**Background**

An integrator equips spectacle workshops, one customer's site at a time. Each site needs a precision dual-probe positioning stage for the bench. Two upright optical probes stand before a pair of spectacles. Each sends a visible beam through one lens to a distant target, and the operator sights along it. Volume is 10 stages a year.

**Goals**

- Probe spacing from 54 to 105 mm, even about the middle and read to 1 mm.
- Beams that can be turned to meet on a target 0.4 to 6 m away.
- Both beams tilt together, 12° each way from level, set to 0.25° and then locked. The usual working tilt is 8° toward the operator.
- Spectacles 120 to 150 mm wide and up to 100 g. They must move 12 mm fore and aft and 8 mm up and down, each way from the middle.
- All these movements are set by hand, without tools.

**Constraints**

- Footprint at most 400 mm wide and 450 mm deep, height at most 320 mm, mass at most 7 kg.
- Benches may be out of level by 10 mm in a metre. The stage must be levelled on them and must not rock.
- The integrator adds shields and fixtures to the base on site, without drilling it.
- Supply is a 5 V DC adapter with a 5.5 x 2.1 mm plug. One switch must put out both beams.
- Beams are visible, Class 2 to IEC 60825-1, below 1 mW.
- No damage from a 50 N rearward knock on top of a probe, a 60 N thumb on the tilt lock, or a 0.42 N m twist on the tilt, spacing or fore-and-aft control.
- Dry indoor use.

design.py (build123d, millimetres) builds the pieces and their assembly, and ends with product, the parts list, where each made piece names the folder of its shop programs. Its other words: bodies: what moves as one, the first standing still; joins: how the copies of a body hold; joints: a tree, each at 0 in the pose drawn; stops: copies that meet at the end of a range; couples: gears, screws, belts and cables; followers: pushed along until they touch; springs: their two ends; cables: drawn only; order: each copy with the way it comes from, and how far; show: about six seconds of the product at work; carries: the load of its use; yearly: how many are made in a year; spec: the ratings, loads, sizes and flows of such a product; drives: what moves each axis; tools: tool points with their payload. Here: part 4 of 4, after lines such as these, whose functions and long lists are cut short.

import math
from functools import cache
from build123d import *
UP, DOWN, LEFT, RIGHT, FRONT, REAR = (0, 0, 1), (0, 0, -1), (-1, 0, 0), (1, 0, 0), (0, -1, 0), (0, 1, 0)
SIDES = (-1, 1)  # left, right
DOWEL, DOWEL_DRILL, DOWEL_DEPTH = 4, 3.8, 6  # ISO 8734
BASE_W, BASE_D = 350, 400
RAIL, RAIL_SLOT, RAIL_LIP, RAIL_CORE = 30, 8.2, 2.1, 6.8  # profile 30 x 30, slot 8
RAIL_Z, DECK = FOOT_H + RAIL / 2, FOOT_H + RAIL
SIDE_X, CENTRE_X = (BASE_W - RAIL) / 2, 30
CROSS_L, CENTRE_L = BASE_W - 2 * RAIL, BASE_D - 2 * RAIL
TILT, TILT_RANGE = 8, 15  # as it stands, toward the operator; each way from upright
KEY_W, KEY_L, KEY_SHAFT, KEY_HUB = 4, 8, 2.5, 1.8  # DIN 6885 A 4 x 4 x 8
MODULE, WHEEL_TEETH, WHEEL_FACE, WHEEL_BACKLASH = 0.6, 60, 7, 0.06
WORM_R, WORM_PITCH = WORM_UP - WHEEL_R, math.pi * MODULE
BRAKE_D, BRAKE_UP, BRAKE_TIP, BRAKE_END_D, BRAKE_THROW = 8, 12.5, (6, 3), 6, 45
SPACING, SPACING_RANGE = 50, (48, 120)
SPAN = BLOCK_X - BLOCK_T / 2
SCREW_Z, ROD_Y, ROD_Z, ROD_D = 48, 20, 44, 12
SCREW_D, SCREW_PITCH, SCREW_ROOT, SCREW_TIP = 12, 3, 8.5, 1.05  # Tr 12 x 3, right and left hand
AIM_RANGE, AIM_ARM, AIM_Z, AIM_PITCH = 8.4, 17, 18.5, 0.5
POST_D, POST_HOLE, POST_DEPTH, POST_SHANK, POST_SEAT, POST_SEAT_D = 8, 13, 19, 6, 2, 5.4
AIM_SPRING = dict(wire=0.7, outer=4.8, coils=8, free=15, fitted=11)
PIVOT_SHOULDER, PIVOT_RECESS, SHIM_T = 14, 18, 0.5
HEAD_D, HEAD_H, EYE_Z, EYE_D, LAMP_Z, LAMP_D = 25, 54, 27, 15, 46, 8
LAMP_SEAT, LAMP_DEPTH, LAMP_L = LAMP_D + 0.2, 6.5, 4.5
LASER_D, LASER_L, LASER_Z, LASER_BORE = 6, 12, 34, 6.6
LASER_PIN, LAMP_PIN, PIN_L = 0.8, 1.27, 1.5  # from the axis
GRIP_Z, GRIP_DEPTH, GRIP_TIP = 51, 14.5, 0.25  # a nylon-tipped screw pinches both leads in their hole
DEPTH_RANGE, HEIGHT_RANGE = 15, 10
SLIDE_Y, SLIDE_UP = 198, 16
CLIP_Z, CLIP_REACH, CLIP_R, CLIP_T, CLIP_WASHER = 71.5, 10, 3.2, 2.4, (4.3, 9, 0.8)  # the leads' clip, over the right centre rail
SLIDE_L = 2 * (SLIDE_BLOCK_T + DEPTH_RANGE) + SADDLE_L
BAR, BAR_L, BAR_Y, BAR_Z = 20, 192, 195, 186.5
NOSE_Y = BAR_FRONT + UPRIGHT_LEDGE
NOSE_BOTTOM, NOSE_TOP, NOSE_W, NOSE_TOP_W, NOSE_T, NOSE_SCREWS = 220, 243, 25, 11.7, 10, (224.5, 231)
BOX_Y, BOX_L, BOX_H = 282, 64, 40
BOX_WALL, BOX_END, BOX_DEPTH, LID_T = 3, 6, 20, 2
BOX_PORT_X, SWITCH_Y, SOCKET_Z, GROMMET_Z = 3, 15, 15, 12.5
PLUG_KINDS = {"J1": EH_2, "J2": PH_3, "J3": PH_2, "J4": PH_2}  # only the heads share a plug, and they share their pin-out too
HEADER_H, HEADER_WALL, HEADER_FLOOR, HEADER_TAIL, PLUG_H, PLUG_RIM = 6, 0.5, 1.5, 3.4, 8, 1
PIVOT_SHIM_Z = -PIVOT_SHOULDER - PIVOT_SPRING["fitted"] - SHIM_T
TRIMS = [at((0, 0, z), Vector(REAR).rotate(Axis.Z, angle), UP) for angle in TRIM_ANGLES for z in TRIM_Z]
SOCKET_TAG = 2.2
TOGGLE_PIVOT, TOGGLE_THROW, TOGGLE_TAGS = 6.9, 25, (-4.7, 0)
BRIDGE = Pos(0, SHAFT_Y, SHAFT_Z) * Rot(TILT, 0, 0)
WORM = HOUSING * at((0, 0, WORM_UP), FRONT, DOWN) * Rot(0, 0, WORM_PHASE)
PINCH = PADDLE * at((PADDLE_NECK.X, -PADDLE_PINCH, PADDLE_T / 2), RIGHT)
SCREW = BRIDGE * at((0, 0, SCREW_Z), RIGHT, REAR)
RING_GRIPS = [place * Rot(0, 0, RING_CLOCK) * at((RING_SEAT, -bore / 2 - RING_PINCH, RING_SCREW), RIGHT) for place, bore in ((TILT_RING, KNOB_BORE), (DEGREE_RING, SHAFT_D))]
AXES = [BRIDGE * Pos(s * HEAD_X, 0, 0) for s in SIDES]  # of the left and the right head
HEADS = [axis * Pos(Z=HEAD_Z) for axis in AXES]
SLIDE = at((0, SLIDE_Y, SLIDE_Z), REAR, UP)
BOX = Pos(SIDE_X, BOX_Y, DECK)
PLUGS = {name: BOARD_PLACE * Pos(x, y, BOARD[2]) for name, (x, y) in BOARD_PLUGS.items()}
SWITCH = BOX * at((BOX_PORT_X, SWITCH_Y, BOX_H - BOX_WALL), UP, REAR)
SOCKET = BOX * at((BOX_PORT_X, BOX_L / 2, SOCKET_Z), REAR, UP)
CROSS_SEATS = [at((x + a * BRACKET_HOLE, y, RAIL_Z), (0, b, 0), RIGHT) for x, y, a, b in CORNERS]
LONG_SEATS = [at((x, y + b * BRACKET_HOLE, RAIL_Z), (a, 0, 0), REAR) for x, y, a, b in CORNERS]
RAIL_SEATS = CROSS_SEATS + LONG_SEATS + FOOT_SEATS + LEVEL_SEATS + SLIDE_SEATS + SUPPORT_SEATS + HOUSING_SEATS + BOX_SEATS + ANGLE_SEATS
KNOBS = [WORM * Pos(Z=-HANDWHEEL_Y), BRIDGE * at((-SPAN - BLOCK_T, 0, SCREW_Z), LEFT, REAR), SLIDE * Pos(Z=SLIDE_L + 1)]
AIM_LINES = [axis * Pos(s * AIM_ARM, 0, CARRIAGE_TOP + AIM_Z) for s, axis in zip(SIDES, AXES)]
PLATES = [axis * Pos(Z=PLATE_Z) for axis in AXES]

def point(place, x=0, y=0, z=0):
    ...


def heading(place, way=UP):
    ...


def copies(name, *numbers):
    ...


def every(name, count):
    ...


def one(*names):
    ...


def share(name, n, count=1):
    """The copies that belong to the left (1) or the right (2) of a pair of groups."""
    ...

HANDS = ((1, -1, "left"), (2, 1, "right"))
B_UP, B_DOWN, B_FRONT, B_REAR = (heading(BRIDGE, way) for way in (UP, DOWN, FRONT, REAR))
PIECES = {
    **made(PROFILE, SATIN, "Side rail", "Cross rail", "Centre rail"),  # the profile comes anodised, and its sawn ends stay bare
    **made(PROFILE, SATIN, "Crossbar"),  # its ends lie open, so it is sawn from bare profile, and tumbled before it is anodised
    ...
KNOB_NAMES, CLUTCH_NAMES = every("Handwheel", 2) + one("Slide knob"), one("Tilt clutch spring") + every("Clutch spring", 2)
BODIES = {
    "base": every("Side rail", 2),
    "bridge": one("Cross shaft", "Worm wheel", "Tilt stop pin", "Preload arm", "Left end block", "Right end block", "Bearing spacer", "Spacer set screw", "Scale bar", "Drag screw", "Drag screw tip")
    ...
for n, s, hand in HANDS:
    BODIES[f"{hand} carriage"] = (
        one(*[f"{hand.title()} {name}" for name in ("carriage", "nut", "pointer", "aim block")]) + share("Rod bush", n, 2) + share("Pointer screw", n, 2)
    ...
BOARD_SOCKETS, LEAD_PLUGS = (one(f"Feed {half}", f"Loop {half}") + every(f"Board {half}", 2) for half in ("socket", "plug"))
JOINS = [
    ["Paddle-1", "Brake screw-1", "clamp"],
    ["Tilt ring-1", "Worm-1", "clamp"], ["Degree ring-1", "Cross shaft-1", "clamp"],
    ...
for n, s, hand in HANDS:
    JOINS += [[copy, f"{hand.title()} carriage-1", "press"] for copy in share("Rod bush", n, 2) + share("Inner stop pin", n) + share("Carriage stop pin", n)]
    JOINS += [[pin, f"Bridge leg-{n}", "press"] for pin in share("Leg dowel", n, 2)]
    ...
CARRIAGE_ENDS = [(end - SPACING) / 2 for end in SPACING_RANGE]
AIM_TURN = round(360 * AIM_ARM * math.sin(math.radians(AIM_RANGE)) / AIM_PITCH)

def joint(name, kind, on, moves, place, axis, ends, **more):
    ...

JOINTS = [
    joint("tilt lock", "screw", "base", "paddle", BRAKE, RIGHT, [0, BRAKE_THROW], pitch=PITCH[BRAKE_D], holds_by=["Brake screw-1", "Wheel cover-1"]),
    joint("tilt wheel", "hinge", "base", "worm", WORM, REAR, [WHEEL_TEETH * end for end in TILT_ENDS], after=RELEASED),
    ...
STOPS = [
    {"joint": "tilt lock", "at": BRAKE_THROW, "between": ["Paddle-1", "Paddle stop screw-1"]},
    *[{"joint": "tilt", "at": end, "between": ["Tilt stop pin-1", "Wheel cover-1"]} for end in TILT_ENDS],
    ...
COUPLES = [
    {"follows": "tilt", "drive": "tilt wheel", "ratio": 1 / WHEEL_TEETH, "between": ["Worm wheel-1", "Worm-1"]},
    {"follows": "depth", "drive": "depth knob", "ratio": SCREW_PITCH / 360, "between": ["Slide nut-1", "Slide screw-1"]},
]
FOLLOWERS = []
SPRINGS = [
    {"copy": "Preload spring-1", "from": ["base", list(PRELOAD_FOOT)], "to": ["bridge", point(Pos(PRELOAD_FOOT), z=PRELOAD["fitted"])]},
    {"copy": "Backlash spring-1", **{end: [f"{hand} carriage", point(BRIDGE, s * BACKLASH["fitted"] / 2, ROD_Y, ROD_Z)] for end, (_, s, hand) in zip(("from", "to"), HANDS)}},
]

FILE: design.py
for (n, s, hand), axis, plate, line in zip(HANDS, AXES, PLATES, AIM_LINES):
    JOINTS += [
        joint(f"{hand} spacing", "slide", "bridge", f"{hand} carriage", axis * Pos(Z=SCREW_Z), (s, 0, 0), CARRIAGE_ENDS),
        joint(f"{hand} aim knob", "screw", f"{hand} carriage", f"{hand} aim screw", line, B_REAR, [-20 * 360, AIM_TURN], pitch=AIM_PITCH, comes_out=True),
        joint(f"{hand} aim", "hinge", f"{hand} carriage", f"{hand} head", plate, heading(BRIDGE, (0, 0, s)), [-AIM_RANGE, AIM_RANGE]),
    ]
    STOPS += [{"joint": f"{hand} spacing", "at": end, "between": pair} for end, pair in zip(CARRIAGE_ENDS, (copies("Inner stop pin", n, 3 - n), [f"Carriage stop pin-{n}", f"{hand.title()} end block-1"]))]
    STOPS += [{"joint": f"{hand} aim", "at": t * AIM_RANGE, "between": [f"Drive post-{n}", f"{hand.title()} aim block-1"]} for t in SIDES]
    COUPLES += [{"follows": f"{hand} spacing", "drive": "spacing knob", "ratio": SCREW_PITCH / 360, "between": [f"{hand.title()} nut-1", "Spacing screw-1"], "left": s < 0}]
    FOLLOWERS += [{"joint": f"{hand} aim", "between": [f"Drive post-{n}", f"Aim screw-{n}"], "toward": -1}]
    SPRINGS += [{"copy": f"Aim spring-{n}", "from": [f"{hand} head", point(line, y=POST_SEAT)], "to": [f"{hand} carriage", point(line, y=POST_SEAT + AIM_SPRING["fitted"])]},
                {"copy": f"Pivot spring-{n}", "from": [f"{hand} head", point(plate, z=PIVOT_SHIM_Z + SHIM_T)], "to": [f"{hand} carriage", point(plate, z=-PIVOT_SHOULDER)]}]


# ---------------------------------------------------------------- wiring
# One rail: 5 V, 90 mA, from a plug-in adapter through the supply socket to J1 of the supply board.
# Its plus goes through a self-resetting 0.5 A fuse, which a diode trips if the poles are swapped, and by J2 through the toggle switch, the whole stop circuit.
# J3 feeds the left head and J4 the right one, by a red and a black lead each: a laser (35 mA) and its pilot lamp (10 mA).
# J1 is a two-way EH plug, J2 a three-way PH, and J3 and J4 are two-way PH: no swap of leads passes by the fuse or the switch.
# Every axis is set by hand: there is no motor, brake coil, encoder or fan.
# Each head grips its own pair, which hangs free from there to the clip on the base, with a belly that serves the whole tilt and spacing.
WIRE, LAMP_WIRE = 1.1, 0.5
PAIR_SLEEVE, CLIP_SLEEVE = 3, 4.2  # the clip's sleeve is shrunk and glued on all four leads, and the clip closes on it
POLES = ((-1, "red"), (1, "black"))
CLIP_Y = SLIDE_Y - CLIP_R
IN_SLOT = DECK - 5.5
PORT = BOX * Pos(BOX_PORT_X, -BOX_L / 2, GROMMET_Z)
TIED, LOOSE = 1.3, 3.5  # from lead to lead
BEND = 4.5
DROP = [(0, 3, 151), (2.5, 6, 136), (6.5, 14, 110), (9, 25, 84), (11.5, 35.5, 62)]  # between the two pairs, which go with their own carriages
DROP_APART = (1.2, 1.2, 0)  # of each pair from that line
BOX_SLEEVE = [(140, 187, 62), (143, 206, 69)]  # gathers the leads before the switch box
# The way of the four leads: body, point, and how far apart they lie there.
HARNESS = [("bridge", Vector(point(BRIDGE, 21, 40, 22)), TIED)]
HARNESS += [("base", Vector(*p), apart) for *p, apart in (
    (27, 153, 96, TIED), (CENTRE_X, 159, 75, TIED), (CENTRE_X, 171, 73, TIED), (CENTRE_X, 178, 92, TIED), (CENTRE_X, 190, 96, TIED),
    (CENTRE_X, CLIP_Y, CLIP_Z + 11, TIED), (CENTRE_X, CLIP_Y, CLIP_Z + 6, TIED), (CENTRE_X, CLIP_Y, CLIP_Z, TIED), (CENTRE_X, CLIP_Y, CLIP_Z - 5, TIED),
    (CENTRE_X, CLIP_Y - 2.5, IN_SLOT + 2, TIED), (CENTRE_X, CLIP_Y - 9, IN_SLOT, TIED), (CENTRE_X, 170, IN_SLOT, TIED), (CENTRE_X, 120, IN_SLOT, TIED), (CENTRE_X, 86, IN_SLOT, TIED),
    (CENTRE_X, 75, IN_SLOT + 3, TIED), (34, 65, 73, TIED), (45, 48, 74, LOOSE), (51, 29, 71.5, LOOSE), (55, 17, 67.5, TIED), (62, RAIL / 2, IN_SLOT + 0.5, TIED), (75, RAIL / 2, IN_SLOT, TIED),
    (122, RAIL / 2, IN_SLOT, TIED), (135, RAIL / 2, IN_SLOT + 0.5, TIED), (142, 16.5, 67, TIED), (143, 27, 73, LOOSE), (139, 45, 70, LOOSE), (133, 85, 58, 2 * LOOSE), (137, 145, 59, 2 * LOOSE),
    *[(*p, TIED) for p in BOX_SLEEVE])]
HARNESS += [("base", Vector(point(PORT, y=y)), TIED) for y in (-14, -2, BOX_END + 2, BOX_END + 13)]


def via(body, place, x=0, y=0, z=0, way=None):
    return [body, point(place, x, y, z)] + ([heading(place, way)] if way else [])


def lead(d, colour, *through):
    return {"d": d, "finish": f"{colour} plastic", "through": list(through)}


def drop(s, hand, t=0):
    """The hanging part of one head's pair, or of one of its leads."""
    return [via(f"{hand} carriage", BRIDGE * Pos(p) * Pos(s * Vector(DROP_APART)) * Pos(-t * TIED / 3, t * TIED / 3)) for p in DROP]


def harness_lead(s, t):
    """One of the four leads, which lie in a square."""
    through, across = [], Vector(RIGHT)
    for k, (body, p, apart) in enumerate(HARNESS):
        along = sum(((b[1] - a[1]).normalized() for a, b in zip(HARNESS[max(k - 1, 0):k + 1], HARNESS[max(k, 1):k + 2])), Vector()).normalized()
        across = (across - along * across.dot(along)).normalized()
        through.append(via(body, Pos(p + (across * s + across.cross(along) * t) * apart / 2), way=along))
    return through


def outer_pin(name):
    """How far a plug's first and last way lie from its middle."""
    return (PLUG_KINDS[name]["ways"] - 1) * PLUG_KINDS[name]["pitch"] / 2


def into_plug(name, t, run=0, aside=0):
    """A lead arches in from the rear, under the lid; pole 1 lies farther off, and its lead goes over the other."""
    pin, rise = t * outer_pin(name), BEND + TIED * (t < 0)
    run = run or rise
    return via("base", PLUGS[name], pin + run, aside, PLUG_H + rise, Vector(-run, -aside).normalized()), via("base", PLUGS[name], pin, 0, PLUG_H, DOWN)


def link(colour, tag, name, t):
    """From a solder tag in the box to a plug."""
    span = (PLUGS[name].inverse() * tag).position - Vector(t * outer_pin(name), 0)
    return lead(WIRE, colour, via("base", Pos(tag.position), way=RIGHT), *into_plug(name, t, span.X / 2, span.Y / 2))


CABLES = [lead(PAIR_SLEEVE, "black", *drop(s, hand)[:3]) for _, s, hand in HANDS]
CABLES += [lead(CLIP_SLEEVE, "black", *[via("base", Pos(CENTRE_X, CLIP_Y, CLIP_Z + z), way=DOWN) for z in (7, -5)]),
           lead(CLIP_SLEEVE, "black", *[via("base", Pos(p)) for p in BOX_SLEEVE])]

for t, colour in POLES:
    for (n, s, hand), place, plug in zip(HANDS, HEADS, ("J3", "J4")):
        body, pin_top = f"{hand} head", LASER_Z + LASER_L + PIN_L
        fall = (PLUGS[plug].inverse() * PORT).position.Y
        turn = [via("base", PLUGS[plug], 12.5 - s + 0.3 * t, fall / 2, PLUG_H + 1.2 - t * 0.7, Vector(0, -fall, 7.5).normalized())]
        CABLES += [
            lead(WIRE, colour, via(body, place, t * LASER_PIN, 0, pin_top, UP), *[via(body, place, t * WIRE / 2, GRIP_TIP - WIRE / 2, z, UP) for z in (GRIP_Z, HEAD_H + 0.5)],
                 via(body, place, -s * 10, t * LASER_PIN + 1, HEAD_H + 6.5 + t * s * 0.6, (-s, 0, 0)), *drop(s, hand, t), *harness_lead(s, t), *turn, *into_plug(plug, t)),
            lead(LAMP_WIRE, colour, via(body, place, t * LAMP_PIN, LAMP_L + PIN_L - HEAD_D / 2, LAMP_Z, REAR), via(body, place, t * LASER_PIN, -0.3, pin_top - 0.4, REAR)),
        ]
    CABLES += [
        link(colour, SOCKET * Pos(-t * SOCKET_TAG, 1, -12), "J1", t),
        link("red", SWITCH * Pos(TOGGLE_TAGS[t < 0], -1, -13), "J2", t),
    ]


# ---------------------------------------------------------------- order of assembly
def put(names, way=None, travel=30, **more):
    names = [names] if isinstance(names, str) else names
    return {"put": names, **({"from": list(way), "travel": travel} if way else {}), **more}


def group(name, *steps):
    return {"group": name, "steps": list(steps)}


def bearing(name, n):
    return [f"{name} bearing outer-{n}", f"{name} bearing inner-{n}"]


def knob_steps(n):
    """The clutch is built aside, and goes on its shaft as one."""
    out = heading(KNOBS[n - 1])
    return [group(f"knob {n}", put(f"Knob hub-{n}"), *[put(name, out, 15) for name in (f"Clutch washer-{n}", KNOB_NAMES[n - 1], CLUTCH_NAMES[n - 1], f"Clutch screw-{n}")]),
            put(f"@knob {n}", out, 15), put(f"Knob set screw-{n}", heading(KNOBS[n - 1], RIGHT), 10)]


def rail_nuts(*seats):
    return [f"Rail nut-{k}" for k, seat in enumerate(RAIL_SEATS, 1) if any(seat is other for other in seats)]


def nuts_in(x=None, y=None):
    """The slot nuts of the rail whose middle runs at this x, or across at this y."""
    along = [seat for seat in RAIL_SEATS if (abs(heading(seat, RIGHT)[1]) > 0.5) == (y is None)]
    return rail_nuts(*[seat for seat in along if abs(seat.position.X - x if y is None else seat.position.Y - y) < RAIL / 2 + 1])


BRACKET_SEATS = CROSS_SEATS + LONG_SEATS
BASE_STEPS = [
    put("Cross rail-1"), put(nuts_in(y=RAIL / 2), RIGHT, CROSS_L),
    put(every("Centre rail", 2), REAR), put(nuts_in(-CENTRE_X) + nuts_in(CENTRE_X), REAR, CENTRE_L),
    put("Cross rail-2", REAR), put(nuts_in(y=BASE_D - RAIL / 2), RIGHT, CROSS_L),
    put("Side rail-1", LEFT), put("Side rail-2", RIGHT), put(nuts_in(-SIDE_X) + nuts_in(SIDE_X), REAR, BASE_D),
    put(every("Corner bracket", 8), UP),
    *[put([f"Bracket screw-{k}" for k, seat in enumerate(BRACKET_SEATS, 1) if heading(seat) == list(way)], path=[[26 * c for c in way], [0, 0, 30]]) for way in (REAR, FRONT, RIGHT, LEFT)],
    put(every("Bench angle", 2), REAR), put(every("Bench angle screw", 2), REAR, 20),
    put(copies("End cap", 1, 2), FRONT, 15), put(copies("End cap", 3, 4), REAR, 15),
    put(every("Foot leg", 3), DOWN, 10), put(every("Foot toe", 3), DOWN, 20), put(every("Foot sole", 3), DOWN, 5),
    put("Level plate-1", UP), put(every("Level plate screw", 2), UP), put(one("Level flange", "Level vial"), UP), put(every("Level screw", 2), UP),
]
HOLDER_STEPS = [
    group("slide",
          put("Saddle-1"), put(every("Column dowel", 2), FRONT, 15), put(every("Slide bush", 2), REAR), put("Slide nut-1", REAR), put("Slide nut set screw-1", UP, 10),
          put("Slide screw-1", REAR, 63, lead=SCREW_PITCH, at=point(SLIDE)), put(every("Slide rod", 2), REAR, SLIDE_L),
          *[step for n, way in ((1, FRONT), (2, REAR)) for step in (
              put(f"Slide block-{n}", way, 45), put(bearing("Slide", n), way, 40), put(share("Bearing keeper screw", n, 2), way, 10))]),
    put("@slide", UP, 40), put(every("Slide block screw", 4), UP, 40), *knob_steps(3),
    put("Cable clip-1", FRONT, 10), put("Clip washer-1", FRONT, 10), put("Clip screw-1", FRONT, 12),
    put("Column-1", path=[[0, -DOWEL_DEPTH - 1, 0], [0, 0, 40]]), put(every("Column screw", 2), REAR, 25),
    group("slider", put("Slider-1"), put("Clamp stud-1", FRONT, 45)),
    group("holder",
          put("Crossbar-1"), put(every("Crossbar nut", 7), RIGHT, BAR_L), put("@slider", REAR), put(every("Crossbar screw", 2), REAR),
          put("Nose upright-1", FRONT), put("Upright screw-1", FRONT), put("Nose rest-1", REAR), put(every("Nose rest screw", 2), REAR, 20),
          put(every("Temple post", 2), UP), put(every("Temple post screw", 4), UP)),
    put("@holder", FRONT, 40), put("Clamp washer-1", REAR), put("Clamp nut-1", REAR),
]
HEAD_STEPS, CARRIAGE_STEPS, MOUNT_STEPS = [], [], []
for n, s, hand in HANDS:
    outward, side = (s, 0, 0), hand.title()
    HEAD_STEPS += [
        group(f"{hand} barrel",
              put(f"Head-{n}"), put(f"Laser-{n}", B_DOWN, 50), *[put(screw, heading(BRIDGE * line), 15) for screw, line in zip(share("Trim screw", n, len(TRIMS)), TRIMS)],
              put([f"Lead grip screw-{n}", f"Lead grip tip-{n}"], B_REAR, 15), put([f"Pilot lamp-{n}", f"Sight glass-{n}"], B_FRONT, 10)),
        group(f"{hand} head",
              put(f"Head plate-{n}"), put(f"Drive post-{n}", B_DOWN, 15), put(f"Spindle-{n}", B_DOWN, 15), put(f"Beam splitter-{n}", B_UP, 10),
              put(f"@{hand} barrel", B_UP, 40), put(f"Head screw-{n}", B_REAR, 10)),
        group(f"{hand} aim knob", put(f"Aim screw-{n}"), put(f"Aim knob-{n}", B_FRONT, 15)),
        group(f"{hand} aim block",
              put(f"{side} aim block-1"), put(f"Pivot bush-{n}", B_UP, 15), put(f"Aim scale-{n}", B_UP, 10), put(share("Aim scale screw", n, 2), B_UP, 15),
              put(f"@{hand} head", B_UP, 40), *[put(f"{name}-{n}", B_DOWN, 25) for name in ("Pivot spring", "Spindle shim", "Spindle circlip")]),
        group(f"{hand} carriage", put(f"{side} carriage-1"), put(share("Rod bush", n, 2) + share("Carriage stop pin", n), outward), put(f"Inner stop pin-{n}", (-s, 0, 0), 15)),
        group(f"{hand} leg", put(f"Bridge leg-{n}"), put(share("Leg dowel", n, 2), B_UP, 10)),
    ]
    CARRIAGE_STEPS += [
        put(f"@{hand} carriage", outward, 120), put(f"{side} nut-1", outward, 111, lead=s * SCREW_PITCH, at=point(SCREW)), put(f"Nut set screw-{n}", B_UP, 10),
    ]
    MOUNT_STEPS += [
        put(f"@{hand} aim block", B_UP), put(share("Aim block screw", n, 3), B_UP, 15), put(f"@{hand} aim knob", B_FRONT, 15),
        put(f"Aim spring-{n}", B_REAR, 20), put(f"Aim spring plug-{n}", B_REAR, 10), put(f"{side} pointer-1", B_FRONT, 10), put(share("Pointer screw", n, 2), B_FRONT, 12),
    ]
BRIDGE_STEPS = [
    *HEAD_STEPS,
    group("left support", put("Left support-1"), put(bearing("Shaft", 1), RIGHT, 10)),
    group("worm housing", put("Worm housing-1"), put(bearing("Shaft", 2), LEFT, 10), put("Worm bush-1", REAR, 45)),
    group("worm wheel", put("Worm wheel-1"), put("Tilt stop pin-1", RIGHT, 15)),
    group("worm cap", put("Worm cap-1"), put("Worm bush-2", FRONT, 12)),
    # The legs line up on the shaft before their dowels take the end blocks; the bearings are pressed on by their inner rings before the blocks slide over them.
    group("legs", put("Cross shaft-1"), put("@left leg", LEFT, 90), put("@right leg", RIGHT, 90)),
    group("bridge",
          put("Spacing screw-1"), *CARRIAGE_STEPS, put("Backlash spring-1", B_REAR), put(every("Guide rod", 2), RIGHT, 2 * SPAN),
          put(bearing("Screw", 2), LEFT, 35), put("Inner spacer-1", LEFT), put("Bearing spacer-1", LEFT), put(bearing("Screw", 1), LEFT, 20), put(bearing("Screw", 3), RIGHT, 15),
          put("Left end block-1", LEFT, 35), put("Spacer set screw-1", B_DOWN, 8), put("Right end block-1", RIGHT),
          put("@legs", B_DOWN), put(every("End block screw", 4), B_DOWN), put(every("Rod set screw", 4), B_UP, 20), put(every("Leg set screw", 2), B_REAR, 15),
          *knob_steps(2), put(one("Drag screw", "Drag screw tip"), B_UP, 15),
          put("Scale bar-1", B_FRONT, 10), put(every("Scale screw", 2), B_FRONT, 12), *MOUNT_STEPS,
          put("Degree ring-1", RIGHT, 35), put("Ring screw-2", heading(RING_GRIPS[1]), 30),
          put("Shaft circlip-1", LEFT, 25), put("Shaft circlip-2", RIGHT, 25), put("@left support", LEFT), put("@worm housing", RIGHT),
          *[put(f"Key-{n}", path=[heading(BRIDGE, (0, KEY_SHAFT + 0.2, 0)), [20 * s, 0, 0]]) for n, s, _ in HANDS],
          put("Preload arm-1", LEFT, 20), put("@worm wheel", RIGHT, 25), put("Shaft circlip-3", LEFT, 12), put("Shaft circlip-4", RIGHT, 12),
          put("Preload spring-1", DOWN, 35), put("Preload plug-1", DOWN, 10)),
    put("@bridge", path=[[0, 0, 12], [0, -200, 0]]), put(every("Support screw", 2), UP, 55), put(every("Housing screw", 2), UP, 25),
    put("Support cover-1", LEFT), put(every("Support cover screw", 2), LEFT, 10),
    put("Worm-1", REAR, 95, lead=round(WORM_PITCH, 4), at=point(WORM)), put("@worm cap", REAR, 20), put(every("Worm cap screw", 2), REAR, 15),
    put("Thrust screw-1", REAR, 12), put("Thrust nut-1", REAR, 8),
    put("Wheel cover-1", RIGHT, 15), put(every("Wheel cover screw", 4), RIGHT, 12),
    put("Brake screw-1", RIGHT, 20), put("Paddle-1", RIGHT, 10), put("Paddle screw-1", heading(PINCH), 15), put("Paddle stop screw-1", RIGHT, 12),
    put("Tilt ring-1", FRONT, 35), put("Ring screw-1", heading(RING_GRIPS[0]), 20), *knob_steps(1),
]
BOX_STEPS = [
    group("board", put("Supply board-1"), put(BOARD_SOCKETS, RIGHT, 10)),
    group("switch box",
          put("Switch box-1"), put(one("Switch body", "Switch lever"), path=[[0, 0, -9.2], [0, 1.5, -10.2], [20, 0, 0]]), put("Switch nut-1", path=[[0, 0, 6.5], [0, -2.5, 11]]),
          put("Supply socket-1", REAR, 15), put("Grommet-1", FRONT, 10), put(every("Board spacer", 2), RIGHT), put("@board", RIGHT), put(every("Board screw", 2), RIGHT)),
    put("@switch box", UP), put(every("Box screw", 2), UP), put(LEAD_PLUGS, RIGHT, 20), put("Cable tie-1", in_place="tied"),
    put("Box lid-1", RIGHT), put(every("Lid screw", 4), RIGHT, 12),
    put(one("Long slot cover", "Short slot cover", "Centre slot cover"), UP, 8),
]
LOADING_STEPS = [
    put(one("Spectacle frame", "Left lens", "Right lens"), UP, 50), put("Clamp pad-1", UP, 10),
    group("frame clamp", put("Frame clamp-1"), put("Frame clamp screw-1", UP, 25)), put("@frame clamp", UP, 15),
]

product = {
    "name": "Dual-probe positioning stage",
    "yearly": 10,
    "pieces": PIECES,
    "bodies": BODIES,
    "joins": JOINS,
    "joints": JOINTS,
    "stops": STOPS,
    "couples": COUPLES,
    "followers": FOLLOWERS,
    "springs": SPRINGS,
    "cables": CABLES,
    "drives": [],  # every axis is set by hand
    "order": BASE_STEPS + HOLDER_STEPS + BRIDGE_STEPS + BOX_STEPS + LOADING_STEPS,
    "show": [
        {"move": {"switch": TOGGLE_THROW, "tilt lock": BRAKE_THROW, "height clamp": 90}, "seconds": 0.5},
        {"light": True, "seconds": 0.2},
        {"move": {"tilt wheel": -WHEEL_TEETH * TILT, "spacing knob": 1800}, "seconds": 1.5},
        {"move": {"depth knob": 1440, "height": -8, "spacing knob": 840}, "seconds": 1.2},
        {"move": {"left aim knob": 1000, "right aim knob": 1000}, "seconds": 0.8},
        {"move": {"tilt wheel": -WHEEL_TEETH * (TILT + 10)}, "seconds": 1},
        {"move": {"tilt wheel": 0, "left aim knob": 0, "right aim knob": 0, "height": 0}, "seconds": 1.2},
    ],
    "tools": [{"on": "Nose rest-1", "at": [0, NOSE_Y, NOSE_TOP], "payload_kg": 0.1}],
    "carries": [{"on": ["Nose rest-1"], "newtons": 1}],
    "spec": {
        "grams": 6070,
        "volts": 5,
        "watts": 0.45,
        "loads": [  # a knock on a head, a hard thumb on the paddle, and a hard hand on each knob
            {"on": "Head-1", "newtons": 50, "way": B_REAR, "at": point(HEADS[0], z=HEAD_H)},
            {"joint": "tilt lock", "newtons": 60},
            *[{"joint": name, "newton_metres": 0.42} for name in ("tilt wheel", "spacing knob", "depth knob")],
        ],
        "work": [
            {"drive": "tilt wheel", "by": "hand", "out": "tilt", "travel": 2 * TILT_RANGE, "newtons": 600},  # N mm: the preload spring at its strongest
            {"drive": "spacing knob", "by": "hand", "out": "right spacing", "travel": (SPACING_RANGE[1] - SPACING_RANGE[0]) / 2, "newtons": 5},
            {"drive": "depth knob", "by": "finger", "out": "depth", "travel": 2 * DEPTH_RANGE, "newtons": 5},
        ],
    },
}
